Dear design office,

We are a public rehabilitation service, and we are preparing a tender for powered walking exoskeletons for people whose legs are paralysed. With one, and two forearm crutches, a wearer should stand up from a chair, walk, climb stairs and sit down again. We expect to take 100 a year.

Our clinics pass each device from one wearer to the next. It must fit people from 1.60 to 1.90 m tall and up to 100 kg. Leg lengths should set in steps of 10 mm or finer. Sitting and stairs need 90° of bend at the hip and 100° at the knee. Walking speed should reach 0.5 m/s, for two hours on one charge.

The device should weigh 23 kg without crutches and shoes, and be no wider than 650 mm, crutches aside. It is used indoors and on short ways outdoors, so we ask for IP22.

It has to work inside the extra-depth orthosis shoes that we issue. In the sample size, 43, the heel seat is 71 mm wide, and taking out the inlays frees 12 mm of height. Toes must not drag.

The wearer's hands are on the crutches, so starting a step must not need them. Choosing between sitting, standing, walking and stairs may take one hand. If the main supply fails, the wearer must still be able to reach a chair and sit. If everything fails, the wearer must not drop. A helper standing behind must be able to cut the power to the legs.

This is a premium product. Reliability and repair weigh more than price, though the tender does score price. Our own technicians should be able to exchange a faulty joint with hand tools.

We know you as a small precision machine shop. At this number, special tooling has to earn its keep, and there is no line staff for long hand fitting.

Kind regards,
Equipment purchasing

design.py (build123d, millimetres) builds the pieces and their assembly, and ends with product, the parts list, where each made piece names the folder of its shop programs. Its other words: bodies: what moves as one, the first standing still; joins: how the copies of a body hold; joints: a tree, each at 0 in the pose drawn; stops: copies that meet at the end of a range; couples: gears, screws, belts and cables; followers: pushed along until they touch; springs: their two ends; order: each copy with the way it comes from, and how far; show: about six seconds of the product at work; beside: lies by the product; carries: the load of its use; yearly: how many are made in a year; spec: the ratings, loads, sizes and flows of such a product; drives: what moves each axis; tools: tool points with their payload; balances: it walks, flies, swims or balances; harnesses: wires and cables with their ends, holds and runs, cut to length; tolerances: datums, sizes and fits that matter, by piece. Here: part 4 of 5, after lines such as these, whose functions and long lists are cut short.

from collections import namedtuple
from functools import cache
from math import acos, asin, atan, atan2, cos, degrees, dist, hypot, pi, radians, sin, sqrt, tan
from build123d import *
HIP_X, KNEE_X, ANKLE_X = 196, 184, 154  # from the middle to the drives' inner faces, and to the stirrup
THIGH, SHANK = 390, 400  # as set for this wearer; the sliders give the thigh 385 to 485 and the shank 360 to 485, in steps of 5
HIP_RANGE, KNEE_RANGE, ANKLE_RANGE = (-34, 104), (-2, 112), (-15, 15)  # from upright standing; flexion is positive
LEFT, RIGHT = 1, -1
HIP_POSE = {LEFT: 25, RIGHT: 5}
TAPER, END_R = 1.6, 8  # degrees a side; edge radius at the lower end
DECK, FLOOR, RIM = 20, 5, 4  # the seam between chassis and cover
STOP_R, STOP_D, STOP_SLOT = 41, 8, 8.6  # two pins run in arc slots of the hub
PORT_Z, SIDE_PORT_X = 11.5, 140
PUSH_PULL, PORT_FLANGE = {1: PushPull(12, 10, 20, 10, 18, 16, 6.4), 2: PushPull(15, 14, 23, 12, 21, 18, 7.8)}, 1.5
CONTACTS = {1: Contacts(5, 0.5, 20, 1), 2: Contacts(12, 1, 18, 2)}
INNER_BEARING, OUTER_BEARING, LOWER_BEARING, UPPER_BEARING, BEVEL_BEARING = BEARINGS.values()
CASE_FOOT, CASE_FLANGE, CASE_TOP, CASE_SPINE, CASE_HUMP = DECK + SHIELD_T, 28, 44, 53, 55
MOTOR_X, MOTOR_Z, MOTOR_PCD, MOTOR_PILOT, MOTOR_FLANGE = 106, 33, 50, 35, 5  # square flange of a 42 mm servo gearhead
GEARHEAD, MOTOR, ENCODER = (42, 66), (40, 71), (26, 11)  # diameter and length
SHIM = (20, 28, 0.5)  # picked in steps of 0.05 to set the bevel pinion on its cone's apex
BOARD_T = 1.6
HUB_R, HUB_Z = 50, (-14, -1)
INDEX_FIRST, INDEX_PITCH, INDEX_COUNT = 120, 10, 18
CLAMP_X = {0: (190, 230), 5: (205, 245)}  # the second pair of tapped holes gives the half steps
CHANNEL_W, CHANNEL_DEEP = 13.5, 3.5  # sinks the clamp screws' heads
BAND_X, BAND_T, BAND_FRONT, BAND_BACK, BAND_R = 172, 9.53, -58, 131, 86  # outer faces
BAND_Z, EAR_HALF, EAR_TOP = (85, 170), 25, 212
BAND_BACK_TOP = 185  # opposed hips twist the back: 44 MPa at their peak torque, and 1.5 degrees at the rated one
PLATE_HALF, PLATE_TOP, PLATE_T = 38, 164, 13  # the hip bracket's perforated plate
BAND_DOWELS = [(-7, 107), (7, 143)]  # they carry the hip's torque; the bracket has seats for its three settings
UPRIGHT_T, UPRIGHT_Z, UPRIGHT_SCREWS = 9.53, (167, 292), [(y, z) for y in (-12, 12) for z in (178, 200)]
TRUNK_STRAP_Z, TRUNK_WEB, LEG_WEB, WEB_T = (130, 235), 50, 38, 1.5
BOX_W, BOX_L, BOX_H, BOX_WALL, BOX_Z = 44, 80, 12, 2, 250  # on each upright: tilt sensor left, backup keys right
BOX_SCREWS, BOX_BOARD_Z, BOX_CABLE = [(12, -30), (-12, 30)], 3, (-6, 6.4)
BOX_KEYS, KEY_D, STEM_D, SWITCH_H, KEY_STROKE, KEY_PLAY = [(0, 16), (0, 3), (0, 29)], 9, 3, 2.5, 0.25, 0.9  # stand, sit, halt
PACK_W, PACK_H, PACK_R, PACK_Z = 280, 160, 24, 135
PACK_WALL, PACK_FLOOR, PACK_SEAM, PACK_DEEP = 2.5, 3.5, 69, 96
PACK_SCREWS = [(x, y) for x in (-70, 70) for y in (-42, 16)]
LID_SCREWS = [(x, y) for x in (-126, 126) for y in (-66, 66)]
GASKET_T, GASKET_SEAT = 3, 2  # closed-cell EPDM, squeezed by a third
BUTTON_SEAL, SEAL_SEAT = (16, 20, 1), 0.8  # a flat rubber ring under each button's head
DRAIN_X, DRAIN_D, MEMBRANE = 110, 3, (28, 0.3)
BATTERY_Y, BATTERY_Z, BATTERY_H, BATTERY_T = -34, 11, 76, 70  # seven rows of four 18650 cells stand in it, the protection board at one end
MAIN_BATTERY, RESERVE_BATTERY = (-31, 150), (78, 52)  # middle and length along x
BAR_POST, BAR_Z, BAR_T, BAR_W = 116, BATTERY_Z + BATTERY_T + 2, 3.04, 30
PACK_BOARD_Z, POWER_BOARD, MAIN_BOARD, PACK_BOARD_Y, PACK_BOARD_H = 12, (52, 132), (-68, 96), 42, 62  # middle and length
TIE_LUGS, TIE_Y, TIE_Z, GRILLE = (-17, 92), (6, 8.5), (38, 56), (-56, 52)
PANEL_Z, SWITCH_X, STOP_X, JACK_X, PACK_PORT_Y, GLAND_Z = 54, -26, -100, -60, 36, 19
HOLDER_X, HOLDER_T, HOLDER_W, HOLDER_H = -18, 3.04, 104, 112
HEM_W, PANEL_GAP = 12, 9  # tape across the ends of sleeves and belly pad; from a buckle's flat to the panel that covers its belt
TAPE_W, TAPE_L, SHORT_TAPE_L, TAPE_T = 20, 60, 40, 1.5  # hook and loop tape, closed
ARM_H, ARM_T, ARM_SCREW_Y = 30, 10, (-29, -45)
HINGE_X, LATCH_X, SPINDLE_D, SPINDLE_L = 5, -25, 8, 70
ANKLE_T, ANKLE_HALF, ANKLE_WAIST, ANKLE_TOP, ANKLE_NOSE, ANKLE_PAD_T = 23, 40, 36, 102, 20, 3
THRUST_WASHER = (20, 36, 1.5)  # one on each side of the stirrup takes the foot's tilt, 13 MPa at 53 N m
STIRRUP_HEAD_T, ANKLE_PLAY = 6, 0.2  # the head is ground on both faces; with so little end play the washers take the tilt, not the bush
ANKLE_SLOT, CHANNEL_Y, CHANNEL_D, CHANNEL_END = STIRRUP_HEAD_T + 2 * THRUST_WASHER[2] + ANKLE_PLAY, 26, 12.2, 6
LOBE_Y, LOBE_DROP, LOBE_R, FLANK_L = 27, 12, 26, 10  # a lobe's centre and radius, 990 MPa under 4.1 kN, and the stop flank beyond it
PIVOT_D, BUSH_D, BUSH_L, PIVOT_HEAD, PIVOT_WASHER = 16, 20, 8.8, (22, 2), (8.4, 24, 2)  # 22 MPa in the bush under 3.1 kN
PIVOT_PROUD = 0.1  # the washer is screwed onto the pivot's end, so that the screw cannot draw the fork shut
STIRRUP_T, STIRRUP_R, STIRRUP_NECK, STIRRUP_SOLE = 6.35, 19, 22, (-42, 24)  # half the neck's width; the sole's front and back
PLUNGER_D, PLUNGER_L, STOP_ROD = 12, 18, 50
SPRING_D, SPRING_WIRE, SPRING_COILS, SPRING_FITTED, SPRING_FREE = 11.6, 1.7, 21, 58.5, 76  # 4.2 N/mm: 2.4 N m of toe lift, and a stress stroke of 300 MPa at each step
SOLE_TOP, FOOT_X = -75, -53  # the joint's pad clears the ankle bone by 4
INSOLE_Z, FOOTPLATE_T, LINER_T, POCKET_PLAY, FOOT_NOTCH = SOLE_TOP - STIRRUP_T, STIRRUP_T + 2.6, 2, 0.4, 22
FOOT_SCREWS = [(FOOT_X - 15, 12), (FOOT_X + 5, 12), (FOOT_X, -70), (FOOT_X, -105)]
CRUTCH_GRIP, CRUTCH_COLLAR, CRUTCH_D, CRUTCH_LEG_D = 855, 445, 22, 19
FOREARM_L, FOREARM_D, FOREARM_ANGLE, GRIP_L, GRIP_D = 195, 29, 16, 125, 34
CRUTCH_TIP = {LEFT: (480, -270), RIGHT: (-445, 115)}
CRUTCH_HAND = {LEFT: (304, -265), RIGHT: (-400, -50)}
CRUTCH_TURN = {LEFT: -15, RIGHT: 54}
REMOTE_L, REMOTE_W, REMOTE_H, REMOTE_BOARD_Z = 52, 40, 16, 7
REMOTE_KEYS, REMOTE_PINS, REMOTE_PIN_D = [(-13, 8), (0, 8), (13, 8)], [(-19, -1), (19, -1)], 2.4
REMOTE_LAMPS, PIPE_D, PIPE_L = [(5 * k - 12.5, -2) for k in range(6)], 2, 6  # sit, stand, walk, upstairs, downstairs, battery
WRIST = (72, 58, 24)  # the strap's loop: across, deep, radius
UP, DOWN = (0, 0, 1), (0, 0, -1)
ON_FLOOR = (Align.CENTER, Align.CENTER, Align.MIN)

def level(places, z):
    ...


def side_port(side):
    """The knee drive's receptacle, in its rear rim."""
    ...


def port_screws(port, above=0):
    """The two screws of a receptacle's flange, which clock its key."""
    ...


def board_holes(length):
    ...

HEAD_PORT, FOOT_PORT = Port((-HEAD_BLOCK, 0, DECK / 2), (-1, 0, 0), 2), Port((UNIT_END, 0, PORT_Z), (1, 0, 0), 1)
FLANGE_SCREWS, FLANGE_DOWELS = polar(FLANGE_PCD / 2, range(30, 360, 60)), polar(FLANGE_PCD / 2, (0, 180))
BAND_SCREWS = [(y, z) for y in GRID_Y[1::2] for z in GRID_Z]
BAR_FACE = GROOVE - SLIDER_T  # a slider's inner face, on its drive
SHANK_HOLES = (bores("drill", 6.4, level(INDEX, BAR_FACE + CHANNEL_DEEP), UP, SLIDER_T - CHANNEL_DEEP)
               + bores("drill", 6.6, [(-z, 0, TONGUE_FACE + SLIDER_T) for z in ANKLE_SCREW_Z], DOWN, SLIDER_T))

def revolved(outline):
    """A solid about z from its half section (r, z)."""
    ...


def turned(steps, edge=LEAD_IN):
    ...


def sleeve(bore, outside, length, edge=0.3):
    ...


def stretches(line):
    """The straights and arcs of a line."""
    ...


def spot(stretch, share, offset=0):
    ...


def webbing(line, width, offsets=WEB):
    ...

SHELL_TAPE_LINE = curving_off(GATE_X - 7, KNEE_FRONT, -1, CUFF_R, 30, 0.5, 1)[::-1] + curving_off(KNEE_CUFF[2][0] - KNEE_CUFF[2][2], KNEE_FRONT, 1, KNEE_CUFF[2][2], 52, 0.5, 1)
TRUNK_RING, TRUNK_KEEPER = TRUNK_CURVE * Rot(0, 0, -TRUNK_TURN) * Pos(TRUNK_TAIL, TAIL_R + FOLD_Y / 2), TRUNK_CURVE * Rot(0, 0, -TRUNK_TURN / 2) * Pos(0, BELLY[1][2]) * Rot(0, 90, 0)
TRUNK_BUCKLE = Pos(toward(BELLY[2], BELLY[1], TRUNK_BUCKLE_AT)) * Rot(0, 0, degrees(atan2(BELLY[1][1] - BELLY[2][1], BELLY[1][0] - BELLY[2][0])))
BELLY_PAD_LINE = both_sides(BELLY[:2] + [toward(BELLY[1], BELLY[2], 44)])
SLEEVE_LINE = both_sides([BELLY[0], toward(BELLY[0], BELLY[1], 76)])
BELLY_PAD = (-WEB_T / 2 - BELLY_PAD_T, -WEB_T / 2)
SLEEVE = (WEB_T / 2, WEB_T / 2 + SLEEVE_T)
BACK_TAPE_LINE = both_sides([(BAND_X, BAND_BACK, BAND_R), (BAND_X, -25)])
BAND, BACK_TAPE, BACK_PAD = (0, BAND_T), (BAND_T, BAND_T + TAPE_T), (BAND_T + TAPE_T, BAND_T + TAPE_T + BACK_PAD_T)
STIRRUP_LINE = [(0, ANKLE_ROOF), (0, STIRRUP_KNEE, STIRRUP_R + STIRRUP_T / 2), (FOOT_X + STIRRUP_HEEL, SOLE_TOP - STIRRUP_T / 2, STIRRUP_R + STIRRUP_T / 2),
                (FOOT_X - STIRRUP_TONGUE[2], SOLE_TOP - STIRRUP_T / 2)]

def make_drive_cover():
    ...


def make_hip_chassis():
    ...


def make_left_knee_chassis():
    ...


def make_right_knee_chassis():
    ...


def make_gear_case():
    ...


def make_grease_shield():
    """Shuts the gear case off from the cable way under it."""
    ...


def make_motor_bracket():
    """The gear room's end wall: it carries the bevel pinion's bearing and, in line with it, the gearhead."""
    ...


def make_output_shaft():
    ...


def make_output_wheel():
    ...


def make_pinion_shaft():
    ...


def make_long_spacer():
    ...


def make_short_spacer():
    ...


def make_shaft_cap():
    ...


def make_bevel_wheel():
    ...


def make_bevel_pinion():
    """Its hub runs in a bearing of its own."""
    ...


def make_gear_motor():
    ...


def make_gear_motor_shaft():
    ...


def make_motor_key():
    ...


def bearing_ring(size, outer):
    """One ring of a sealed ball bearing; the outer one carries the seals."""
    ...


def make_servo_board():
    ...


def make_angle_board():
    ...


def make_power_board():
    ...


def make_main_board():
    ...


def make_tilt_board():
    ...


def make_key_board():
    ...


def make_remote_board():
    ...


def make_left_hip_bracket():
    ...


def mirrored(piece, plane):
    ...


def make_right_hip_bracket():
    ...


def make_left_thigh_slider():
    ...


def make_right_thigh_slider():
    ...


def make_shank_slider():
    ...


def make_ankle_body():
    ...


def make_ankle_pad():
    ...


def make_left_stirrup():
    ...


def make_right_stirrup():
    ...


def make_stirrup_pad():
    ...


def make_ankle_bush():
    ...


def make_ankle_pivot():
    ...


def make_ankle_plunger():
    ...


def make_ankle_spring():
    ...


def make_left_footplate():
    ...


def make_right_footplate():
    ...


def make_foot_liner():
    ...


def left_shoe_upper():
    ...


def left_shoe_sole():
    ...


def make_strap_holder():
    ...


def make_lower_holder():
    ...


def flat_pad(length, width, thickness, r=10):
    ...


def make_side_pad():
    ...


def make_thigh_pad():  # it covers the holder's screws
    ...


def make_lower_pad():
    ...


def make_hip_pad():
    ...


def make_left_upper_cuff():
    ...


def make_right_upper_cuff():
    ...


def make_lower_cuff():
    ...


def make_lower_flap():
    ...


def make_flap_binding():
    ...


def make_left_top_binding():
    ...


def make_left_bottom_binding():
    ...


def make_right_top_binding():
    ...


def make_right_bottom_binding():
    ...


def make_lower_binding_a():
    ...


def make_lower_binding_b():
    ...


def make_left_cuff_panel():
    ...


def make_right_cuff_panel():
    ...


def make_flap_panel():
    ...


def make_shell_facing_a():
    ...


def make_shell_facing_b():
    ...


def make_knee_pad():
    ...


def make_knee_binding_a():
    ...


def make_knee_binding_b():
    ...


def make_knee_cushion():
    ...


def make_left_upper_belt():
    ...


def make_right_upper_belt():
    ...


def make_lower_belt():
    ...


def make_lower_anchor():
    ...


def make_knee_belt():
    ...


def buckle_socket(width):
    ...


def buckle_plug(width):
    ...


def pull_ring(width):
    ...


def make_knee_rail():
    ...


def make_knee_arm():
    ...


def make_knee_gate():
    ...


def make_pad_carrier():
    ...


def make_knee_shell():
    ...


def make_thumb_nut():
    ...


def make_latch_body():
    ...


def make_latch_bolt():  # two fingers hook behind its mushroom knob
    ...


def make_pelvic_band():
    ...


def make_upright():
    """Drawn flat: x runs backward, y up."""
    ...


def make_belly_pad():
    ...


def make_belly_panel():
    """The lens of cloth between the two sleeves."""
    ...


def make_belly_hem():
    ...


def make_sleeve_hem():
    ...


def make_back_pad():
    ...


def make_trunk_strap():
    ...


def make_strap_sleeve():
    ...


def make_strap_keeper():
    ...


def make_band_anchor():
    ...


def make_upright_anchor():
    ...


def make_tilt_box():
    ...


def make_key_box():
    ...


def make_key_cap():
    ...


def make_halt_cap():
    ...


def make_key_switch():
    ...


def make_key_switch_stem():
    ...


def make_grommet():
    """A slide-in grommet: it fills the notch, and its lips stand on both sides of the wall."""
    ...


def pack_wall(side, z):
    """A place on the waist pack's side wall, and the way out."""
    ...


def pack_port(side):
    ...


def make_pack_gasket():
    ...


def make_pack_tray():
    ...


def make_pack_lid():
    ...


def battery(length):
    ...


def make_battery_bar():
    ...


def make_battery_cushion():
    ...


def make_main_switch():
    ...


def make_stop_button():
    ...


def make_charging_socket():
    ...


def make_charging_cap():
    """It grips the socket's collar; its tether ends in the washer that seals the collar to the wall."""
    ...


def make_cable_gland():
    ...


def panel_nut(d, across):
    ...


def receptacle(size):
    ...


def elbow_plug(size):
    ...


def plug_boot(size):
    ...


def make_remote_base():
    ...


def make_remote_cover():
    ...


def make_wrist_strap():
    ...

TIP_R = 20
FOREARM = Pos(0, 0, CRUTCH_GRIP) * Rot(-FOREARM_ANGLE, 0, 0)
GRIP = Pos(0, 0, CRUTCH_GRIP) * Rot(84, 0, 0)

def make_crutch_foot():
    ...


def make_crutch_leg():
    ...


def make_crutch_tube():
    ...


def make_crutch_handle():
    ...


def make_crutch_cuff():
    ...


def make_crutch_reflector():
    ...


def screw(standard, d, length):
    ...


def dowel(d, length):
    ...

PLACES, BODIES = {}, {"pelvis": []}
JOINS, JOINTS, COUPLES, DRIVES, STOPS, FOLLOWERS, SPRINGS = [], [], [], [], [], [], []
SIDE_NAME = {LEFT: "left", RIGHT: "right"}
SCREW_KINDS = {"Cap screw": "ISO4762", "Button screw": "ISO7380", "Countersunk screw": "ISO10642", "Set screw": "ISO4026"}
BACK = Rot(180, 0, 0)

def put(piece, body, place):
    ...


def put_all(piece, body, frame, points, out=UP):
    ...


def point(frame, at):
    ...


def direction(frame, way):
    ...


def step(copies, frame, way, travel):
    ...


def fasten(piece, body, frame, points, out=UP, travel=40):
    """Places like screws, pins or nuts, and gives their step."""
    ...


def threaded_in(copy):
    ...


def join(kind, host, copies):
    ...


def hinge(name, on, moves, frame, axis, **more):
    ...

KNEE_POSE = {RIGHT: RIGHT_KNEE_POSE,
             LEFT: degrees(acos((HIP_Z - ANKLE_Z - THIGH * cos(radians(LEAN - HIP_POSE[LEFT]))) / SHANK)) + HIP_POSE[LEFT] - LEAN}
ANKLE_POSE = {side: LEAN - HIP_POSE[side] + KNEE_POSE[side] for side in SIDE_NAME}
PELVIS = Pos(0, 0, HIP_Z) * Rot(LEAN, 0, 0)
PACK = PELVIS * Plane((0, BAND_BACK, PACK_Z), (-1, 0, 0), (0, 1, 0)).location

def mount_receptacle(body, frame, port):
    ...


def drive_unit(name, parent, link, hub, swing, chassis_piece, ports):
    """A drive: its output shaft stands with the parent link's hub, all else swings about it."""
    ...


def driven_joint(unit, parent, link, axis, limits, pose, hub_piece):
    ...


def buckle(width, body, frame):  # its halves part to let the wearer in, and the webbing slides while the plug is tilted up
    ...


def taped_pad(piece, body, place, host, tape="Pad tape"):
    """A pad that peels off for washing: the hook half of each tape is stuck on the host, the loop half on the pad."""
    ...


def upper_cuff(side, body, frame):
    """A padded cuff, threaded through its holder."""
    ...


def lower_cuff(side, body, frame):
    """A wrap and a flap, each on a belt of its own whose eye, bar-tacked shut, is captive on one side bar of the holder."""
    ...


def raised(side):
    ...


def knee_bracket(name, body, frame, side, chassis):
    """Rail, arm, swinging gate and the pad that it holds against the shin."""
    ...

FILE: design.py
def ankle(side, shank, frame):
    """The double-action joint, packed with grease: a spring behind the pivot lifts the toe, a rod ahead of it limits the forward lean."""
    name, bend = SIDE_NAME[side], ANKLE_POSE[side]
    foot, level_frame, joint = f"{name} foot", frame * Rot(-bend, 0, 0), frame * Rot(0, 0, 90 - 90 * side)
    sole = level_frame * Pos(side * FOOT_X, 0, INSOLE_Z)
    body, stirrup = put("Ankle body", shank, joint), put(f"{name.title()} stirrup", foot, level_frame)
    bush = fasten("Ankle bush", foot, level_frame, [(-side * BUSH_L / 2, 0, 0)], (side, 0, 0), 12)
    washers = [fasten("Thrust washer", foot, level_frame, [(s * STIRRUP_HEAD_T / 2, 0, 0)], (s, 0, 0), 8) for s in (1, -1)]
    face, air = (spot(stretches(STIRRUP_LINE)[2], 0.5, offset) for offset in (STIRRUP_T / 2, STIRRUP_T))
    slant = level_frame * Plane((side * face.X, 0, face.Y), (0, 1, 0), (side * (air - face).X, 0, (air - face).Y)).location * Rot(0, 0, 90)
    heel_pad = put("Stirrup pad", foot, slant)
    plate = put(f"{name.title()} footplate", foot, sole)
    liner = put("Foot liner", foot, sole * Pos(0, 0, FOOTPLATE_T + LINER_T * (side == RIGHT)) * Rot(0, 90 - 90 * side, 0))
    pad = put("Ankle pad", shank, joint * Plane.YZ.offset(-ANKLE_T / 2 - ANKLE_PAD_T).location)
    pivot = fasten("Ankle pivot", shank, joint, [(PIVOT_HEAD[1] - ANKLE_T / 2, 0, 0)], (-1, 0, 0), 25)
    lock = fasten("Button screw M8x12", shank, joint, [(ANKLE_T / 2 + PIVOT_PROUD + PIVOT_WASHER[2], 0, 0)], (1, 0, 0), 15)
    join("press", stirrup, bush["put"])
    join("glue", pivot["put"][0], lock["put"])  # thread locker
    JOINS.extend([[liner, plate, "glue"], [pad, body, "glue"], [heel_pad, stirrup, "glue"]])  # self-adhesive
    steps = [{"put": [stirrup]}, bush, step(plate, sole, UP, 100),
             fasten("Countersunk screw M4x8", foot, level_frame, [(side * x, y, INSOLE_Z + FOOTPLATE_T) for x, y in FOOT_SCREWS]), step(liner, sole, UP, 30), step(heel_pad, slant, UP, 8),
             *washers, step(body, joint, UP, 45), pivot, fasten("Pivot washer", shank, joint, [(ANKLE_T / 2 + PIVOT_PROUD, 0, 0)], (1, 0, 0), 10), lock, step(pad, joint, (-1, 0, 0), 10)]

    def tip(y, angle):
        """Height of a plunger's face on the stirrup's lobe."""
        return LOBE_R - y / CHANNEL_Y * LOBE_Y * sin(radians(angle)) - LOBE_DROP * cos(radians(angle))

    for y, end in ((CHANNEL_Y, "rear"), (-CHANNEL_Y, "front")):
        slide, z = f"{name} {end} plunger", tip(y, bend)
        plunger = put("Ankle plunger", slide, frame * Pos(0, y, z))
        if end == "rear":
            behind, seat_z = put("Ankle spring", shank, frame * Pos(0, y, z + PLUNGER_L)), z + PLUNGER_L + SPRING_FITTED
            SPRINGS.append({"copy": behind, "from": [shank, point(frame, (0, y, seat_z))], "to": [slide, point(frame, (0, y, z + PLUNGER_L))]})
        else:
            behind, seat_z = put("Stop rod", slide, frame * Pos(0, y, z + PLUNGER_L)), tip(y, ANKLE_RANGE[1]) + PLUNGER_L + STOP_ROD
            join("rests", plunger, [behind])
        steps += [step(plunger, frame, UP, 95), step(behind, frame, UP, 80), fasten("Set screw M14x12", shank, frame, [(0, y, seat_z + 12)], UP, 25)]
        join("glue", body, steps[-1]["put"])  # thread locker, once the joint is set
        JOINTS.append({"name": slide, "type": "slide", "on": shank, "moves": slide, "at": point(frame, (0, y, z + PLUNGER_L / 2)), "axis": direction(frame, UP),
                       "range": sorted(round(tip(y, a) - z, 2) for a in ANKLE_RANGE)})
        FOLLOWERS.append({"joint": slide, "between": [plunger, stirrup], "toward": -1})
    hinge(f"{name} ankle", shank, foot, frame, [-1, 0, 0], range=[round(limit - bend, 2) for limit in ANKLE_RANGE], holds_by="load", after=raised(side))
    STOPS.extend({"joint": f"{name} ankle", "at": round(limit - bend, 2), "between": [stirrup, body]} for limit in ANKLE_RANGE)
    shoe = [put(f"{name.title()} shoe {part}", foot, sole) for part in ("sole", "upper")]
    return {"group": f"{name} ankle", "steps": steps}, {"put": shoe, "in_place": "opened"}  # the wearer's foot holds the shoe on the plate


def leg(side, bracket):
    """One leg, from the hip drive down: its steps and its two drives."""
    name = SIDE_NAME[side]
    thigh, shank, hub = f"{name} thigh", f"{name} shank", hip_hub(side)
    hip = drive_unit(f"{name} hip", "pelvis", thigh, hub, -side * HIP_POSE[side], "Hip chassis", [HEAD_PORT, FOOT_PORT])
    upper = hip["frame"]
    knee_hub = upper * Pos(THIGH, 0, KNEE_X - HIP_X)
    knee = drive_unit(f"{name} knee", thigh, shank, knee_hub, side * KNEE_POSE[side], f"{name.title()} knee chassis", [side_port(side)])
    lower = knee["frame"]
    slider, strut = put(f"{name.title()} thigh slider", thigh, knee_hub), put("Shank slider", shank, lower * Pos(SHANK, 0, 0))
    driven_joint(hip, "pelvis", thigh, -1, HIP_RANGE, HIP_POSE[side], bracket)
    driven_joint(knee, thigh, shank, 1, KNEE_RANGE, KNEE_POSE[side], slider)
    foot, shoe = ankle(side, shank, Pos((lower * Pos(SHANK, 0, ANKLE_X - KNEE_X)).position) * Rot(ANKLE_POSE[side], 0, 0))

    def clamp(body, frame, length):
        return fasten("Button screw M6x20", body, frame, [(x, 0, BAR_FACE + CHANNEL_DEEP) for x in CLAMP_X[length % INDEX_PITCH]], DOWN)

    steps = [hip["group"], step(f"@{name} hip", hub, UP, 30), fasten("Countersunk screw M6x12", "pelvis", hub, level(FLANGE_SCREWS, HUB_Z[0]), DOWN),
             step(slider, upper, DOWN, 20), clamp(thigh, upper, THIGH),
             knee["group"], step(f"@{name} knee", knee_hub, UP, 30), fasten("Countersunk screw M6x12", thigh, knee_hub, level(FLANGE_SCREWS, HUB_Z[0]), DOWN),
             step(strut, lower, DOWN, 20), clamp(shank, lower, SHANK),
             foot, step(f"@{name} ankle", lower, DOWN, 20),
             fasten("Button screw M6x25", shank, lower * Pos(SHANK, 0, 0), [h.at for h in SHANK_HOLES[INDEX_COUNT:]])]
    soft = (upper_cuff(side, thigh, upper) + lower_cuff(side, thigh, upper)
            + taped_pad("Hip pad", "pelvis", hub * Pos(0, 0, HUB_Z[0]) * BACK, bracket) + knee_bracket(f"{name} knee gate", shank, lower, side, knee["chassis"]) + [shoe])
    return {"steps": steps, "soft": soft, "hip": hip, "knee": knee}


def hip_hub(side):
    return PELVIS * Plane((side * HIP_X, 0, 0), DOWN, (side, 0, 0)).location


def box_frame(side):
    return PELVIS * Plane((side * (BAND_X + UPRIGHT_T), 0, BOX_Z), (0, side, 0), (side, 0, 0)).location


def keyed_board(name, board, frame, keys, labels, z):
    """A board with its key switches and their caps."""
    steps = [{"put": [board]}]
    for (x, y), label in zip(keys, labels):
        place, body = frame * Pos(x, y, z + BOARD_T), f"{label} key"
        switch, stem, cap = put("Key switch", "pelvis", place), put("Key switch stem", body, place), put("Halt cap" if label == "halt" else "Key cap", body, place * Pos(0, 0, SWITCH_H))
        JOINS.extend([[switch, board, "solder"], [cap, stem, "glue"]])
        JOINTS.append({"name": body, "type": "slide", "on": "pelvis", "moves": body, "at": point(place, (0, 0, 1)), "axis": direction(place, DOWN),
                       "range": [0, KEY_STROKE], "holds_by": [switch, stem]})  # the switch's dome returns it
        STOPS.append({"joint": body, "at": KEY_STROKE, "between": [stem, switch]})
        steps += [step([switch, stem], place, UP, 10), step(cap, place, UP, 10)]
    return {"group": name, "steps": steps}


def pelvis_side(side):
    """Hip bracket, upright and the box on it."""
    name, out, inward, box = SIDE_NAME[side], (side, 0, 0), (-side, 0, 0), box_frame(side)
    bracket = put(f"{name.title()} hip bracket", "pelvis", hip_hub(side))
    upright = put("Upright", "pelvis", PELVIS * Plane.YZ.offset(side * (BAND_X + UPRIGHT_T / 2) - UPRIGHT_T / 2).location)
    kind = "Tilt" if side == LEFT else "Key"
    board, cover = put(f"{kind} board", "pelvis", box * Pos(0, 0, BOX_BOARD_Z)), put(f"{kind} box", "pelvis", box)
    grommet = put("Grommet", "pelvis", box * Pos(BOX_CABLE[0], BOX_WALL - BOX_L / 2, BOX_CABLE[1]) * Rot(90, 0, 0))
    dowels = fasten("Band dowel", "pelvis", PELVIS, [(side * (BAND_X - BAND_T), y, z) for y, z in BAND_DOWELS], out, 20)
    join("press", BAND_COPY, dowels["put"])
    inside = [step(board, box, UP, 10)] if side == LEFT else [keyed_board("backup keys", board, box, BOX_KEYS, ("stand", "sit", "halt"), BOX_BOARD_Z), step("@backup keys", box, UP, 10)]
    steps = [dowels, step(bracket, PELVIS, out, 20), step(upright, PELVIS, out, 20),
             *[fasten(f"Countersunk screw M6x{length}", "pelvis", PELVIS, [(side * (BAND_X - BAND_T), y, z) for y, z in places], inward) for length, places in ((20, BAND_SCREWS), (18, UPRIGHT_SCREWS))],
             fasten("Board spacer", "pelvis", box, level(BOX_SCREWS, 0)), *inside, step(grommet, box, UP, 15), step(cover, box, UP, 20),
             fasten("Button screw M3x20", "pelvis", box, level(BOX_SCREWS, BOX_H))]
    return {"steps": steps, "bracket": bracket, "upright": upright, "board": board, "grommet": grommet}


def waist_pack():
    tray, top = put("Pack tray", "pelvis", PACK), (0, 1, 0)
    posts = [(s * BAR_POST, BATTERY_Y) for s in (1, -1)]
    stands = [(x + dx, PACK_BOARD_Y + dy) for x, length in (POWER_BOARD, MAIN_BOARD) for dx, dy in board_holes(length)]
    inserts = put_all("Insert M4", "pelvis", PACK, level(LID_SCREWS, PACK_SEAM) + level(posts, BAR_Z)) + put_all("Insert M3", "pelvis", PACK, level(stands, PACK_BOARD_Z))
    join("press", tray, inserts)  # knurled, and set with heat
    steps = [step(tray, PACK, UP, 20), step(inserts, PACK, UP, 85), fasten("Washer M5", "pelvis", PACK, level(PACK_SCREWS, PACK_FLOOR), UP, 85),
             fasten("Button screw M5x10", "pelvis", PACK, level(PACK_SCREWS, PACK_FLOOR + 1), UP, 95),
             step([put(piece, "pelvis", PACK * Pos(x, PACK_BOARD_Y, PACK_BOARD_Z)) for piece, (x, _) in (("Power board", POWER_BOARD), ("Main board", MAIN_BOARD))], PACK, UP, 75),
             fasten("Button screw M3x6", "pelvis", PACK, level(stands, PACK_BOARD_Z + BOARD_T), UP, 75)]
    sockets, glands = {}, {}
    for side in SIDE_NAME:
        ((x, y, z), out), port = pack_wall(side, GLAND_Z), pack_port(side)
        gland, seats, socket = fasten("Cable gland", "pelvis", PACK, [(x, y, z)], out, 15), fasten("Insert M3", "pelvis", PACK, port_screws(port), out, 10), mount_receptacle("pelvis", PACK, port)
        join("press", tray, seats["put"])
        steps += [gland, fasten("Gland nut", "pelvis", PACK, [(x + side * PACK_WALL, y, z)], (side, 0, 0), 9), seats, *socket]
        glands[side], sockets[side] = gland["put"][0], socket[0]["put"][0]
    for pieces, nut, x in ((["Charging socket", "Charging cap"], "Charging socket nut", JACK_X), (["Stop button"], "Button nut", STOP_X), (["Main switch"], "Button nut", SWITCH_X)):
        seat = PACK_H / 2
        if nut == "Button nut":
            steps.append(fasten("Button seal", "pelvis", PACK, [(x, seat, PANEL_Z)], top, 10))
            seat += SEAL_SEAT
        unit = [copy for piece in pieces for copy in put_all(piece, "pelvis", PACK, [(x, seat, PANEL_Z)], top)]
        steps += [step(unit, PACK, top, 40), fasten(nut, "pelvis", PACK, [(x, PACK_H / 2 - PACK_WALL, PANEL_Z)], (0, -1, 0), 33)]
    wired = steps[-1]["put"][0]
    bar, cushion = put("Battery bar", "pelvis", PACK * Pos(0, BATTERY_Y, BAR_Z)), put("Battery cushion", "pelvis", PACK * Pos(0, BATTERY_Y, BAR_Z) * BACK)
    join("glue", bar, [cushion])
    steps += [step([put(piece, "pelvis", PACK * Pos(x, BATTERY_Y, BATTERY_Z)) for piece, (x, _) in (("Main battery", MAIN_BATTERY), ("Reserve battery", RESERVE_BATTERY))], PACK, UP, 80),
              step(cushion, PACK, UP, 10), step(bar, PACK, UP, 10), fasten("Button screw M4x10", "pelvis", PACK, level(posts, BAR_Z + BAR_T))]
    lid, gasket = put("Pack lid", "pelvis", PACK), put("Pack gasket", "pelvis", PACK * Pos(0, 0, PACK_SEAM - GASKET_SEAT))
    membrane = fasten("Sound membrane", "pelvis", PACK, [(*GRILLE, PACK_DEEP - PACK_WALL)], DOWN, 30)
    join("glue", tray, [gasket])  # self-adhesive
    join("glue", lid, membrane["put"])
    shut = [step(gasket, PACK, UP, 25), {"group": "pack lid", "steps": [{"put": [lid]}, membrane]}, step("@pack lid", PACK, UP, 25),
            fasten("Cap screw M4x16", "pelvis", PACK, level(LID_SCREWS, PACK_SEAM + 8))]
    return {"steps": steps, "shut": shut, "sockets": sockets, "glands": glands, "wired": wired, "charged": steps[-1]["put"][0]}


def trunk_straps():
    back, belly = put("Back pad", "pelvis", PELVIS), put("Belly pad", "pelvis", PELVIS)
    tapes = put_all("Back tape", "pelvis", PELVIS, [(0, 0, z) for z in (BAND_Z[0] + TAPE_W, BAND_BACK_TOP - TAPE_W / 2 - 2)])
    join("glue", BAND_COPY, tapes)
    join("glue", back, tapes)
    steps = [*map(threaded_in, tapes), step(back, PELVIS, (0, -1, 0), 200)]
    for side in SIDE_NAME:
        steps += taped_pad("Side pad", "pelvis", PELVIS * Plane((side * BAND_X, 0, (EAR_TOP + UPRIGHT_Z[1]) / 2), UP, (-side, 0, 0)).location, SIDES[side]["upright"])

    def hems(piece, host, line, face, z):
        """Tape across both ends of a strip."""
        last = stretches(line)[-1]
        at, air = (spot(last, 1 - HEM_W / 2 / last.length, face + lift) for lift in (0, 1))
        pair = [put(piece, "pelvis", PELVIS * Pos(0, 0, z) * Rot(0, 90 - 90 * side, 0) * Plane(at, Vector(UP).cross(air - at), air - at).location) for side in SIDE_NAME]
        join("sew", host, pair)
        return pair

    panel = put("Belly panel", "pelvis", PELVIS)
    join("sew", belly, [panel])
    harness, anchors = [{"put": [belly]}, step([panel, *hems("Belly hem", belly, BELLY_PAD_LINE, BELLY_PAD[1], sum(TRUNK_STRAP_Z) / 2)], PELVIS, (0, -1, 0), 20)], []
    for z, anchor_piece in zip(TRUNK_STRAP_Z, ("Band anchor", "Upright anchor")):
        frame, keepers = PELVIS * Pos(0, 0, z), []
        strap, sleeve_copy = put("Trunk strap", "pelvis", frame), put("Strap sleeve", "pelvis", frame)
        join("sew", strap, [belly, sleeve_copy])
        for side in SIDE_NAME:
            end = frame * Rot(0, 90 - 90 * side, 0)
            halves, closing = buckle(TRUNK_WEB, "pelvis", end * TRUNK_BUCKLE)
            ring, anchor = put(f"Pull ring {TRUNK_WEB}", "pelvis", end * TRUNK_BUCKLE * TRUNK_RING), put(anchor_piece, "pelvis", end)
            keepers.append(put("Strap keeper", "pelvis", end * TRUNK_BUCKLE * TRUNK_KEEPER))
            join("sew", strap, [ring, keepers[-1]])
            join("sew", anchor, [halves[0]])
            if anchor_piece == "Band anchor":
                join("tie", BAND_COPY, [anchor])  # a loop through the slot, sewn shut
            harness += [closing, step(ring, end * TRUNK_BUCKLE, (0, 1, 0), 15)]
            anchors.append(threaded_in(anchor))
        harness += [threaded_in(copy) for copy in (strap, sleeve_copy, *keepers, *hems("Sleeve hem", sleeve_copy, SLEEVE_LINE, SLEEVE[1], z))]
    return steps + [{"group": "trunk straps", "steps": harness}, step("@trunk straps", PELVIS, (0, -1, 0), 60), *anchors]

def plug_in(body, frame, port, toward_cable, socket):
    """An elbow plug with its boot: its step, and the end of the cable that leaves it."""
    size, place = PUSH_PULL[port.size], frame * Plane(port.at, toward_cable, port.out).location
    plug, boot = put(f"Elbow plug {port.size}", body, place), put(f"Plug boot {port.size}", body, place * Plane((size.barrel, 0, size.axis), z_dir=(1, 0, 0)).location)
    join("snap", socket, [plug])
    contacts = CONTACTS[port.size]
    return step([plug, boot], place, UP, 12), {"on": socket, "drawn": boot, "by": "push-pull 6", "amps": contacts.amps, "mm2": contacts.mm2,
                                               "at": point(place, (size.barrel + size.boot, 0, size.axis)), "out": direction(place, (1, 0, 0))}


def leg_plugs(side):
    name, hip, knee = SIDE_NAME[side], LEGS[side]["hip"], LEGS[side]["knee"]
    return [plug_in("pelvis", PACK, pack_port(side), (0, -1, 0), WAIST_PACK["sockets"][side]),
            plug_in(f"{name} thigh", hip["frame"], HEAD_PORT, (0, side, 1), hip["sockets"][0]),
            plug_in(f"{name} thigh", hip["frame"], FOOT_PORT, (0, side, 1), hip["sockets"][1]),
            plug_in(f"{name} shank", knee["frame"], side_port(side), (-cos(radians(TAPER)), side * sin(radians(TAPER)), 1), knee["sockets"][0])]


def crutch_frame(side):
    (x0, y0), (x1, y1) = CRUTCH_TIP[side], CRUTCH_HAND[side]
    shaft = Vector(x1 - x0, y1 - y0, sqrt(CRUTCH_GRIP ** 2 - (x1 - x0) ** 2 - (y1 - y0) ** 2))
    return Plane((x0, y0, TIP_R), Vector(0, 1, 0).cross(shaft), shaft).location * Rot(0, 0, CRUTCH_TURN[side])


def crutch(side):
    frame = crutch_frame(side)
    copies = [put(f"Crutch {part}", "pelvis", frame) for part in ("foot", "leg", "tube", "handle")]
    return copies + [put("Crutch cuff", "pelvis", frame * FOREARM * Pos(0, 0, FOREARM_L)), put("Crutch reflector", "pelvis", frame * GRIP * Pos(0, 0, GRIP_L - 2))]


def remote():
    frame = crutch_frame(LEFT) * FOREARM * Pos(0, (FOREARM_D + WEB_T - WRIST[0]) / 2, 50) * Plane((WRIST[1] / 2, 0, 0), (0, 1, 0), (1, 0, 0)).location
    base, strap = put("Remote base", "pelvis", frame), put("Wrist strap", "pelvis", frame * Rot(90, 0, 0))
    join("glue", base, [strap])
    tape = put("Wrist tape", "pelvis", frame * Pos(0, 0, -WRIST[1] - WEB_T / 2 - TAPE_T))
    join("sew", strap, [tape])
    join("linked", CRUTCHES[LEFT][3], [strap])
    cover, board = put("Remote cover", "pelvis", frame), put("Remote board", "pelvis", frame * Pos(0, 0, REMOTE_BOARD_Z))
    join("rests", base, [board])  # on its posts, under the cover's; it lifts off for a new cell
    join("snap", base, [cover])
    pipes = put_all("Light pipe", "pelvis", frame, level(REMOTE_LAMPS, REMOTE_H - PIPE_L))
    join("glue", cover, pipes)
    keys = keyed_board("remote keys", board, frame, REMOTE_KEYS, ("up", "confirm", "down"), REMOTE_BOARD_Z)
    steps = [{"put": [base]}, keys, step("@remote keys", frame, UP, 15), step(cover, frame, UP, 20), step(pipes, frame, UP, 10)]
    return [base, strap, tape, cover, *pipes, *[copy for each in keys["steps"] for copy in each["put"]]], [{"put": [strap], "in_place": "wound"}, threaded_in(tape), {"group": "remote", "steps": steps}, step("@remote", frame, UP, 30)]


BAND_COPY = put("Pelvic band", "pelvis", PELVIS)
SIDES = {side: pelvis_side(side) for side in SIDE_NAME}
WAIST_PACK = waist_pack()
LEGS = {side: leg(side, SIDES[side]["bracket"]) for side in SIDE_NAME}
PLUGS = {side: leg_plugs(side) for side in SIDE_NAME}
CRUTCHES = {side: crutch(side) for side in SIDE_NAME}
REMOTE, REMOTE_STEPS = remote()
ORDER = [{"put": [BAND_COPY]}, *WAIST_PACK["steps"], *SIDES[LEFT]["steps"], *SIDES[RIGHT]["steps"], *WAIST_PACK["shut"], *LEGS[LEFT]["steps"], *LEGS[RIGHT]["steps"],
         *[plugging for side in SIDE_NAME for plugging, _ in PLUGS[side]], *LEGS[RIGHT]["soft"], *LEGS[LEFT]["soft"], *trunk_straps(),
         *[{"put": CRUTCHES[side], "from": [side, 0, 0], "travel": 100} for side in SIDE_NAME], *REMOTE_STEPS]


# ---- Wiring
DRIVE_AMPS, MOTOR_AMPS = 7.5, 16  # what a servo board lets its drive take from the supply, and gives its motor at most
LEG_LINES = [("VBUS", "red"), ("VBUS", "red"), ("GND", "black"), ("GND", "black"), ("CANH", "yellow"), ("CANL", "green")]  # two cores share each pole's current
LEG_BUS = {size: [(net, colour, 0.05 if "CAN" in net else each.drives * DRIVE_AMPS / 2) for net, colour in LEG_LINES] for size, each in CONTACTS.items()}
SENSOR_BUS = [("+3V3", "red"), ("GND", "black"), ("SDA", "blue"), ("SCL", "white")]
ENCODER_LINES = SENSOR_BUS[:2] + [("ENC_A", "yellow"), ("ENC_B", "green"), ("INDEX", "white")]
KEY_LINES = SENSOR_BUS[:2] + [("STAND", "blue"), ("SIT", "white"), ("HALT", "yellow")]
LINK_LINES = [("VLOGIC", "red"), ("GND", "black"), ("CANH", "yellow"), ("CANL", "green"), ("DRIVES_ON", "orange"), ("RESERVE_LEVEL", "brown"), ("MAIN_LEVEL", "blue"), ("BUS_LEVEL", "white"),
              ("GATE_ON", "violet"), ("STOP_LEVEL", "grey")]
KNEE_LOOPS = {400: 285, 445: 330, 485: 370}  # three plug-in loops come with the frame: the longest thigh for each, and its length
HIP_LOOP, KNEE_LOOP = 500, next(length for thigh, length in KNEE_LOOPS.items() if THIGH <= thigh)
BUS_R, CABLE_R, LEAD_R = 3.6, 2.1, 1.1  # a held bundle's middle above its seat


def way(frame, *places):
    return [point(frame, at) for at in places]


def lead(copy, frame, at, out, row, pitch, by="lead"):
    return {"on": copy, "by": by, "at": point(frame, at), "out": direction(frame, out), "row": direction(frame, row), "pitch": pitch}


def hold(frame, at, along=(1, 0, 0), **how):
    return {**how, "at": point(frame, at), "along": direction(frame, along)}


def harness(name, after, first, second, run, holds=None, **conductors):
    return {"name": name.capitalize(), "after": after, "ends": {"a": first, "b": second}, "holds": holds or {}, "runs": [run], **conductors}


def signal_wires(lines, size="AWG28"):
    return [[net, f"a.{pin}", f"b.{pin}", f"{size} {colour}", 0.1] for pin, (net, colour) in enumerate(lines, 1)]


def bus_wires(port, supply="VBUS"):
    return [[supply if net == "VBUS" else net, f"a.{pin}", f"b.{pin}", f"AWG{CONTACTS[port.size].awg if amps > 1 else 22} silicone {colour}", amps]
            for pin, (net, colour, amps) in enumerate(LEG_BUS[port.size], 1)]


def receptacle_tail(copy, frame, port):
    at, out = Vector(port.at), Vector(port.out)
    return lead(copy, frame, at - out * PUSH_PULL[port.size].length, -out, out.cross(Vector(UP)), 2)


def twisted(*via):
    return {"via": list(via), "cover": "twisted"}


def drive_wiring(unit, side):
    name, frame, motor, wired = unit["name"], unit["frame"], unit["motor"], unit["wired"]
    motor_end = MOTOR_X + GEARHEAD[1] + MOTOR[1]

    def servo(reference, **more):
        return {"board": unit["servo"], "ref": reference, **more}

    def on_floor(x, y):
        return hold(frame, (x, y, FLOOR + BUS_R), by="tape", on=unit["chassis"])

    def pigtail(label, port, reference, after, via, holds):
        return harness(f"{name} {label}", after, receptacle_tail(unit["sockets"][port], frame, unit["ports"][port]),
                       servo(reference, fitted_in_place=True, keyed="inlet and outlet lie on either side of the motor, and each reaches only its own socket"),
                       twisted("a", *via, "b"), holds, wires=bus_wires(unit["ports"][port], "VBUS>FUSED" if reference == "J2" else "VBUS"))

    if len(unit["ports"]) == 2:
        tails = [pigtail("inlet", 0, "J1", unit["boarded"],
                         [120, *way(frame, (-37, 11, 11), (-26, 28, 13), (0, 38, 15.8), (22, 41, 13)), "way", 95, *way(frame, (85, 42, 10), (104, 39, 11), (107, 27, 10)), "floor",
                          80, *way(frame, (148, 26, 17), (161, 28, 34), (173, 29, 40))], {"way": on_floor(50, 43.8), "floor": on_floor(128, 23)}),
                 pigtail("outlet", 1, "J2", wired, [80, *way(frame, (266, -4, 14), (262, -15, 31), (247, -21, 41)), "motor", 54, *way(frame, (192, -26, 41))],
                         {"motor": hold(frame, (222, -21.2, 41), by="tape", on=motor)})]
    else:
        rise = way(frame, (143, 27, 13), (155, 28, 24), (164, 28, 35), (175, 29, 39))
        tails = [pigtail("inlet", 0, "J1", unit["boarded"], [80, *rise] if side == LEFT else [135, *way(frame, (SIDE_PORT_X, 0, FLOOR + BUS_R)), *rise], {})]
    return tails + [
        harness(f"{name} motor leads", wired, lead(motor, frame, (motor_end, 16.5, MOTOR_Z), (1, 0, 0), UP, 3.2), servo("J3"),
                twisted("a", 95, *way(frame, (257, 22, 34), (248, 30, 37), (228, 27, 43), (213, 25, 48)), "b"),
                wires=[["MOTOR_A", "a.1", "b.1", "AWG16 silicone red", MOTOR_AMPS], ["MOTOR_B", "a.2", "b.2", "AWG16 silicone black", MOTOR_AMPS]]),
        harness(f"{name} encoder leads", wired, lead(motor, frame, (motor_end + ENCODER[1] / 2, -ENCODER[0] / 2, MOTOR_Z), (0, -1, 0), (1, 0, 0), 1), servo("J4"),
                twisted("a", 59, *way(frame, (246, -27, 33), (226, -32, 30)), "b"), wires=signal_wires(ENCODER_LINES)),
        harness(f"{name} angle leads", wired, {"board": unit["angle"], "ref": "J1"}, servo("J5"),
                twisted("a", 40, "case", 75, "gearhead", 80, *way(frame, (185, -17, 46), (199, -24, 31)), "b"),
                {"case": hold(frame, (78, 0, CASE_HUMP + LEAD_R), by="tape", on=unit["case"]), "gearhead": hold(frame, (150, -11, 52), by="tape", on=motor)},
                wires=signal_wires(SENSOR_BUS))]


def power_socket(reference, **more):
    return {"board": "Power board-1", "ref": reference, **more}


def pack_wiring():
    wired, top, high = WAIST_PACK["wired"], BATTERY_Y + BATTERY_H / 2, BATTERY_Z + BATTERY_T - 7

    def battery_leads(name, x, reference):
        return harness(f"{name} battery leads", WAIST_PACK["charged"], lead(f"{name.title()} battery-1", PACK, (x, top, high), (0, 1, 0), (1 if name == "main" else -1, 0, 0), 6),
                       power_socket(reference, keyed="each battery's leads reach only its own socket"), ["a", 100, *way(PACK, (x, 50, high)), "b"],
                       wires=[["GND", "a.1", "b.1", "AWG12 silicone black", 4 * DRIVE_AMPS], [name.upper(), "a.2", "b.2", "AWG12 silicone red", 4 * DRIVE_AMPS]])

    def panel_leads(piece, x, depth, pitch, reference, nets, size, amps, length, via):
        return harness(f"{piece} leads", wired, lead(f"{piece}-1", PACK, (x, PACK_H / 2 - depth, PANEL_Z), (0, -1, 0), UP, pitch, "solder"), power_socket(reference),
                       twisted("a", length, *way(PACK, *via), "b"), wires=[[net, f"a.{pin}", f"b.{pin}", f"{size} silicone {colour}", amps] for pin, (net, colour) in enumerate(nets, 1)])

    return [battery_leads("main", 8, "J1"), battery_leads("reserve", 70, "J2"),
            panel_leads("Main switch", SWITCH_X, 32, 8, "J6", [("STANDBY", "red"), ("VLOGIC", "orange")], "AWG24", 0.2, 70, [(-19, 36, 50), (-5, 44, 42), (0, 56, 34)]),
            panel_leads("Stop button", STOP_X, 34, 3.6, "J7", [("VLOGIC", "orange"), ("STOP", "yellow"), ("GATE_PULL", "violet"), ("GATE_SINK", "grey")], "AWG24", 0.1, 148,
                        [(-86, 32, 53), (-24, 28, 48), (6, 46, 40)]),
            panel_leads("Charging socket", JACK_X, 13, 3, "J5", [("CHARGE", "red"), ("GND", "black")], "AWG22", 2, 85, [(-55, 53, 48), (-38, 55, 37), (-16, 57, 36)]),
            harness("board link", wired, {"board": "Main board-1", "ref": "J1"}, power_socket("J8"), ["a", 55, *way(PACK, (-19, 32, 36)), "b"], wires=signal_wires(LINK_LINES, "AWG26"))]


def side_wiring(side):
    """From the pack to one leg, and to the box on that side's upright."""
    name, box, hip, knee = SIDE_NAME[side], box_frame(side), LEGS[side]["hip"], LEGS[side]["knee"]
    (wall, y, _), out = pack_wall(side, GLAND_Z)

    def lug(k, z, r):
        return hold(PACK, (TIE_LUGS[k], TIE_Y[1] + r, z), tie="Pack tray-1")

    if side == LEFT:
        feed, feed_holds = [125, *way(PACK, (-110, 20, 62)), "lug", 145, *way(PACK, (30, 20, 58), (84, 26, 52))], {"lug": lug(0, TIE_Z[1], BUS_R)}
        inside, holds = [75, *way(PACK, (-104, 36, 36))], {}
    else:
        feed, feed_holds = [55, *way(PACK, (108, 42, 52))], {}
        inside = [51, *way(PACK, (-46, 14, 38)), "lug", 110, "far lug", 70, *way(PACK, (112, 20, 30))]
        holds = {"lug": lug(0, TIE_Z[0], CABLE_R), "far lug": lug(1, TIE_Z[0], CABLE_R)}
    holds |= {"gland": hold(PACK, (wall - side * 6, y, GLAND_Z), out, by=WAIST_PACK["glands"][side]),
              "bracket": hold(PELVIS, (side * (BAND_X + UPRIGHT_T + CABLE_R), EAR_HALF + 3, PLATE_TOP + CABLE_R), (0, 1, 0), by="tape", on=SIDES[side]["bracket"]),  # a stick-on clip
              "grommet": hold(box, (BOX_CABLE[0], (BOX_WALL - BOX_L) / 2, BOX_CABLE[1]), (0, 1, 0), by=SIDES[side]["grommet"])}
    label, reference, lines = ("tilt sensor", "J2", SENSOR_BUS) if side == LEFT else ("backup key", "J3", KEY_LINES)

    def loop(joint, first, size, length, via):
        (_, start), (plugging, end) = PLUGS[side][first:first + 2]
        return harness(f"{name} {joint} loop", plugging["put"][0], start, end, ["a", length, *via, "b"],
                       cables=[{"kind": f"{len(LEG_BUS[size])}x0.25 robot cable, twisted pairs", "d": PUSH_PULL[size].cable, "from": "a", "to": "b",
                                "cores": [[net, str(pin), str(pin), f"{colour} {CONTACTS[size].mm2} mm2" if amps > 1 else colour, amps] for pin, (net, colour, amps) in enumerate(LEG_BUS[size], 1)]}])

    return [harness(f"{name} leg feed", WAIST_PACK["wired"], receptacle_tail(WAIST_PACK["sockets"][side], PACK, pack_port(side)),
                    power_socket("J3" if side == LEFT else "J4", fitted_in_place=True, keyed="J3 and J4 are wired and fused alike"),
                    twisted("a", *feed, "b"), feed_holds, wires=bus_wires(pack_port(side), f"VBUS>{name.upper()}_LEG")),
            harness(f"{label} cable", SIDES[side]["grommet"], {"board": "Main board-1", "ref": reference, "fitted_in_place": True}, {"board": SIDES[side]["board"], "ref": "J1", "fitted_in_place": True},
                    ["a", *inside, "gland", 145, *way(PELVIS, (side * 185, 121, 170)), "bracket", 62 + 4 * side, "grommet", 26 if side == LEFT else 25, "b"], holds,
                    cables=[{"kind": "5x0.14 cable, twisted pairs", "from": "a", "to": "b", "cores": [[net, str(pin), str(pin), colour, 0.05] for pin, (net, colour) in enumerate(lines, 1)]}]),
            loop("hip", 0, HEAD_PORT.size, HIP_LOOP, way(PELVIS, (side * 195, 210, 0), (side * 290, 140, 0))),
            loop("knee", 2, FOOT_PORT.size, KNEE_LOOP, way(hip["frame"], (THIGH - 58, side * 108, 58), (THIGH + 28, side * 98, 68))),
            *drive_wiring(hip, side), *drive_wiring(knee, side)]


HARNESSES = pack_wiring() + side_wiring(LEFT) + side_wiring(RIGHT)


def copies(piece, shape):
    return [place * shape for place in PLACES[piece]]


def screws(piece):
    kind, size = piece.split(" M")
    return copies(piece, screw(SCREW_KINDS[kind], *map(int, size.split("x"))))


if __name__ == "__main__":
    assembly = Compound(children=[
        *copies("Pelvic band", make_pelvic_band()),  # Pelvic band
        *copies("Left hip bracket", make_left_hip_bracket()),  # Left hip bracket
        *copies("Right hip bracket", make_right_hip_bracket()),  # Right hip bracket
        *copies("Upright", make_upright()),  # Upright
        *copies("Hip chassis", make_hip_chassis()),  # Hip chassis
        *copies("Left knee chassis", make_left_knee_chassis()),  # Left knee chassis
        *copies("Right knee chassis", make_right_knee_chassis()),  # Right knee chassis
        *copies("Gear case", make_gear_case()),  # Gear case
        *copies("Motor bracket", make_motor_bracket()),  # Motor bracket
        *copies("Grease shield", make_grease_shield()),  # Grease shield
        *copies("Output shaft", make_output_shaft()),  # Output shaft
        *copies("Output wheel", make_output_wheel()),  # Output wheel
        *copies("Pinion shaft", make_pinion_shaft()),  # Pinion shaft
        *copies("Long spacer", make_long_spacer()),  # Long spacer
        *copies("Short spacer", make_short_spacer()),  # Short spacer
        *copies("Shaft cap", make_shaft_cap()),  # Shaft cap
        *copies("Drive cover", make_drive_cover()),  # Drive cover
        *copies("Servo board", make_servo_board()),  # Servo board
        *copies("Angle board", make_angle_board()),  # Angle board
        *copies("Left thigh slider", make_left_thigh_slider()),  # Left thigh slider
        *copies("Right thigh slider", make_right_thigh_slider()),  # Right thigh slider
        *copies("Shank slider", make_shank_slider()),  # Shank slider
        *copies("Ankle body", make_ankle_body()),  # Ankle body
        *copies("Left stirrup", make_left_stirrup()),  # Left stirrup
        *copies("Right stirrup", make_right_stirrup()),  # Right stirrup
        *copies("Ankle pad", make_ankle_pad()),  # Ankle pad
        *copies("Stirrup pad", make_stirrup_pad()),  # Stirrup pad
        *copies("Ankle bush", make_ankle_bush()),  # Ankle bush
        *copies("Ankle pivot", make_ankle_pivot()),  # Ankle pivot
        *copies("Ankle plunger", make_ankle_plunger()),  # Ankle plunger
        *copies("Ankle spring", make_ankle_spring()),  # Ankle spring
        *copies("Left footplate", make_left_footplate()),  # Left footplate
        *copies("Right footplate", make_right_footplate()),  # Right footplate
        *copies("Foot liner", make_foot_liner()),  # Foot liner
        *copies("Strap holder", make_strap_holder()),  # Strap holder
        *copies("Lower holder", make_lower_holder()),  # Lower holder
        *copies("Side pad", make_side_pad()),  # Side pad
        *copies("Left upper cuff", make_left_upper_cuff()),  # Left upper cuff
        *copies("Right upper cuff", make_right_upper_cuff()),  # Right upper cuff
        *copies("Lower cuff", make_lower_cuff()),  # Lower cuff
        *copies("Lower flap", make_lower_flap()),  # Lower flap
        *copies("Left top binding", make_left_top_binding()),  # Left top binding
        *copies("Left bottom binding", make_left_bottom_binding()),  # Left bottom binding
        *copies("Right top binding", make_right_top_binding()),  # Right top binding
        *copies("Right bottom binding", make_right_bottom_binding()),  # Right bottom binding
        *copies("Lower binding A", make_lower_binding_a()),  # Lower binding A
        *copies("Lower binding B", make_lower_binding_b()),  # Lower binding B
        *copies("Flap binding", make_flap_binding()),  # Flap binding
        *copies("Thigh pad", make_thigh_pad()),  # Thigh pad
        *copies("Lower pad", make_lower_pad()),  # Lower pad
        *copies("Hip pad", make_hip_pad()),  # Hip pad
        *copies("Left upper belt", make_left_upper_belt()),  # Left upper belt
        *copies("Right upper belt", make_right_upper_belt()),  # Right upper belt
        *copies("Lower belt", make_lower_belt()),  # Lower belt
        *copies("Lower anchor", make_lower_anchor()),  # Lower anchor
        *copies("Knee belt", make_knee_belt()),  # Knee belt
        *copies("Knee binding A", make_knee_binding_a()),  # Knee binding A
        *copies("Knee binding B", make_knee_binding_b()),  # Knee binding B
        *copies("Knee cushion", make_knee_cushion()),  # Knee cushion
        *copies("Knee rail", make_knee_rail()),  # Knee rail
        *copies("Knee arm", make_knee_arm()),  # Knee arm
        *copies("Knee gate", make_knee_gate()),  # Knee gate
        *copies("Pad carrier", make_pad_carrier()),  # Pad carrier
        *copies("Knee shell", make_knee_shell()),  # Knee shell
        *copies("Knee pad", make_knee_pad()),  # Knee pad
        *copies("Belly pad", make_belly_pad()),  # Belly pad
        *copies("Left cuff panel", make_left_cuff_panel()),  # Left cuff panel
        *copies("Right cuff panel", make_right_cuff_panel()),  # Right cuff panel
        *copies("Flap panel", make_flap_panel()),  # Flap panel
        *copies("Shell facing A", make_shell_facing_a()),  # Shell facing A
        *copies("Shell facing B", make_shell_facing_b()),  # Shell facing B
        *copies("Belly panel", make_belly_panel()),  # Belly panel
        *copies("Belly hem", make_belly_hem()),  # Belly hem
        *copies("Sleeve hem", make_sleeve_hem()),  # Sleeve hem
        *copies("Back pad", make_back_pad()),  # Back pad
        *copies("Trunk strap", make_trunk_strap()),  # Trunk strap
        *copies("Strap sleeve", make_strap_sleeve()),  # Strap sleeve
        *copies("Strap keeper", make_strap_keeper()),  # Strap keeper
        *copies("Band anchor", make_band_anchor()),  # Band anchor
        *copies("Upright anchor", make_upright_anchor()),  # Upright anchor
        *copies("Tilt box", make_tilt_box()),  # Tilt box
        *copies("Key box", make_key_box()),  # Key box
        *copies("Key cap", make_key_cap()),  # Key cap
        *copies("Halt cap", make_halt_cap()),  # Halt cap
        *copies("Tilt board", make_tilt_board()),  # Tilt board
        *copies("Key board", make_key_board()),  # Key board
        *copies("Pack tray", make_pack_tray()),  # Pack tray
        *copies("Pack lid", make_pack_lid()),  # Pack lid
        *copies("Pack gasket", make_pack_gasket()),  # Pack gasket
        *copies("Battery bar", make_battery_bar()),  # Battery bar
        *copies("Battery cushion", make_battery_cushion()),  # Battery cushion
        *copies("Power board", make_power_board()),  # Power board
        *copies("Main board", make_main_board()),  # Main board
        *copies("Remote base", make_remote_base()),  # Remote base
        *copies("Remote cover", make_remote_cover()),  # Remote cover
        *copies("Remote board", make_remote_board()),  # Remote board
        *copies("Wrist strap", make_wrist_strap()),  # Wrist strap
        *copies("Gear motor", make_gear_motor()),  # Gear motor
        *copies("Gear motor shaft", make_gear_motor_shaft()),  # Gear motor shaft
        *copies("Motor key", make_motor_key()),  # Motor key
        *copies("Bevel pinion", make_bevel_pinion()),  # Bevel pinion
        *copies("Bevel wheel", make_bevel_wheel()),  # Bevel wheel
        *copies("Bearing 6907 outer ring", bearing_ring(INNER_BEARING, True)),  # Bearing 6907 outer ring
        *copies("Bearing 6907 inner ring", bearing_ring(INNER_BEARING, False)),  # Bearing 6907 inner ring
        *copies("Bearing 16006 outer ring", bearing_ring(OUTER_BEARING, True)),  # Bearing 16006 outer ring
        *copies("Bearing 16006 inner ring", bearing_ring(OUTER_BEARING, False)),  # Bearing 16006 inner ring
        *copies("Bearing 6001 outer ring", bearing_ring(LOWER_BEARING, True)),  # Bearing 6001 outer ring
        *copies("Bearing 6001 inner ring", bearing_ring(LOWER_BEARING, False)),  # Bearing 6001 inner ring
        *copies("Bearing 6201 outer ring", bearing_ring(UPPER_BEARING, True)),  # Bearing 6201 outer ring
        *copies("Bearing 6201 inner ring", bearing_ring(UPPER_BEARING, False)),  # Bearing 6201 inner ring
        *copies("Bearing 3904 outer ring", bearing_ring(BEVEL_BEARING, True)),  # Bearing 3904 outer ring
        *copies("Bearing 3904 inner ring", bearing_ring(BEVEL_BEARING, False)),  # Bearing 3904 inner ring
        *copies("Bevel shim", sleeve(SHIM[0] + 0.1, *SHIM[1:], 0)),  # Bevel shim
        *copies("Stop pin", dowel(STOP_D, 16)),  # Stop pin
        *copies("Case dowel", dowel(4, 12)),  # Case dowel
        *copies("Flange dowel", dowel(6, 12)),  # Flange dowel
        *copies("Band dowel", dowel(6, 16)),  # Band dowel
        *copies("Hinge pin", dowel(6, ARM_H)),  # Hinge pin
        *copies("Stop rod", dowel(PLUNGER_D, STOP_ROD)),  # Stop rod
        *copies("Sensor magnet", turned([(6, 0, 3)], 0.2)),  # Sensor magnet
        *copies("Insert M3", revolved([(1.5, 0), (1.5, -4), (2, -4), (2, 0)])),  # Insert M3
        *copies("Insert M4", revolved([(2, 0), (2, -8), (2.5, -8), (2.5, 0)])),  # Insert M4
        *copies("Receptacle 1", receptacle(1)),  # Receptacle 1
        *copies("Elbow plug 1", elbow_plug(1)),  # Elbow plug 1
        *copies("Plug boot 1", plug_boot(1)),  # Plug boot 1
        *copies("Receptacle 2", receptacle(2)),  # Receptacle 2
        *copies("Elbow plug 2", elbow_plug(2)),  # Elbow plug 2
        *copies("Plug boot 2", plug_boot(2)),  # Plug boot 2
        *copies("Cable gland", make_cable_gland()),  # Cable gland
        *copies("Gland nut", panel_nut(12, 15)),  # Gland nut
        *copies("Main switch", make_main_switch()),  # Main switch
        *copies("Stop button", make_stop_button()),  # Stop button
        *copies("Button seal", sleeve(*BUTTON_SEAL, 0)),  # Button seal
        *copies("Button nut", panel_nut(16, 19)),  # Button nut
        *copies("Charging socket", make_charging_socket()),  # Charging socket
        *copies("Charging cap", make_charging_cap()),  # Charging cap
        *copies("Sound membrane", Cylinder(MEMBRANE[0] / 2, MEMBRANE[1], align=ON_FLOOR)),  # Sound membrane
        *copies("Charging socket nut", panel_nut(8, 11)),  # Charging socket nut
        *copies("Main battery", battery(MAIN_BATTERY[1])),  # Main battery
        *copies("Reserve battery", battery(RESERVE_BATTERY[1])),  # Reserve battery
        *copies("Holder spacer long", sleeve(5.3, 9, -HOLDER_X)),  # Holder spacer long
        *copies("Holder spacer short", sleeve(5.3, 9, BAR_FACE - HOLDER_X)),  # Holder spacer short
        *copies("Board spacer", sleeve(3.2, 6, BOX_BOARD_Z)),  # Board spacer
        *copies("Washer M5", sleeve(5.3, 10, 1, 0)),  # Washer M5
        *copies("Pivot washer", sleeve(*PIVOT_WASHER, 0)),  # Pivot washer
        *copies("Thrust washer", sleeve(THRUST_WASHER[0] + 0.2, *THRUST_WASHER[1:], 0)),  # Thrust washer
        *copies("Spindle", turned([(SPINDLE_D, -SPINDLE_L, 0)])),  # Spindle
        *copies("Thumb nut", make_thumb_nut()),  # Thumb nut
        *copies("Latch body", make_latch_body()),  # Latch body
        *copies("Latch bolt", make_latch_bolt()),  # Latch bolt
        *copies("Buckle 38 socket", buckle_socket(LEG_WEB)),  # Buckle 38 socket
        *copies("Buckle 38 plug", buckle_plug(LEG_WEB)),  # Buckle 38 plug
        *copies("Pull ring 38", pull_ring(LEG_WEB)),  # Pull ring 38
        *copies("Buckle 50 socket", buckle_socket(TRUNK_WEB)),  # Buckle 50 socket
        *copies("Buckle 50 plug", buckle_plug(TRUNK_WEB)),  # Buckle 50 plug
        *copies("Pull ring 50", pull_ring(TRUNK_WEB)),  # Pull ring 50
        *copies("Pad tape", flat_pad(TAPE_L, TAPE_W, TAPE_T, 2)),  # Pad tape
        *copies("Short pad tape", flat_pad(SHORT_TAPE_L, TAPE_W, TAPE_T, 2)),  # Short pad tape
        *copies("Wrist tape", flat_pad(TAPE_W, TAPE_W, TAPE_T, 2)),  # Wrist tape
        *copies("Shell tape", webbing(SHELL_TAPE_LINE, TAPE_W)),  # Shell tape
        *copies("Back tape", webbing(BACK_TAPE_LINE, TAPE_W, BACK_TAPE)),  # Back tape
        *copies("Left shoe sole", left_shoe_sole()),  # Left shoe sole
        *copies("Left shoe upper", left_shoe_upper()),  # Left shoe upper
        *copies("Right shoe sole", mirrored(left_shoe_sole(), Plane.YZ)),  # Right shoe sole
        *copies("Right shoe upper", mirrored(left_shoe_upper(), Plane.YZ)),  # Right shoe upper
        *copies("Crutch foot", make_crutch_foot()),  # Crutch foot
        *copies("Crutch leg", make_crutch_leg()),  # Crutch leg
        *copies("Crutch tube", make_crutch_tube()),  # Crutch tube
        *copies("Crutch handle", make_crutch_handle()),  # Crutch handle
        *copies("Crutch cuff", make_crutch_cuff()),  # Crutch cuff
        *copies("Crutch reflector", make_crutch_reflector()),  # Crutch reflector
        *copies("Grommet", make_grommet()),  # Grommet
        *copies("Key switch", make_key_switch()),  # Key switch
        *copies("Key switch stem", make_key_switch_stem()),  # Key switch stem
        *copies("Light pipe", turned([(PIPE_D, 0, PIPE_L)], 0.2)),  # Light pipe
        *screws("Button screw M3x20"),  # Button screw M3x20
        *screws("Button screw M3x6"),  # Button screw M3x6
        *screws("Button screw M4x10"),  # Button screw M4x10
        *screws("Button screw M5x10"),  # Button screw M5x10
        *screws("Button screw M5x20"),  # Button screw M5x20
        *screws("Button screw M5x30"),  # Button screw M5x30
        *screws("Button screw M6x20"),  # Button screw M6x20
        *screws("Button screw M6x25"),  # Button screw M6x25
        *screws("Button screw M8x12"),  # Button screw M8x12
        *screws("Cap screw M3x12"),  # Cap screw M3x12
        *screws("Cap screw M3x30"),  # Cap screw M3x30
        *screws("Cap screw M4x16"),  # Cap screw M4x16
        *screws("Cap screw M4x20"),  # Cap screw M4x20
        *screws("Countersunk screw M3x25"),  # Countersunk screw M3x25
        *screws("Countersunk screw M4x8"),  # Countersunk screw M4x8
        *screws("Countersunk screw M4x10"),  # Countersunk screw M4x10
        *screws("Countersunk screw M4x12"),  # Countersunk screw M4x12
        *screws("Countersunk screw M5x20"),  # Countersunk screw M5x20
        *screws("Countersunk screw M6x12"),  # Countersunk screw M6x12
        *screws("Countersunk screw M6x18"),  # Countersunk screw M6x18
        *screws("Countersunk screw M6x20"),  # Countersunk screw M6x20
        *screws("Set screw M14x12"),  # Set screw M14x12
        *screws("Set screw M3x3"),  # Set screw M3x3
        *screws("Set screw M5x6"),  # Set screw M5x6
    ])


def made(piece, material, finish):
    return {piece: {"folder": piece.lower().replace(" ", "_"), "material": material, "finish": finish}}
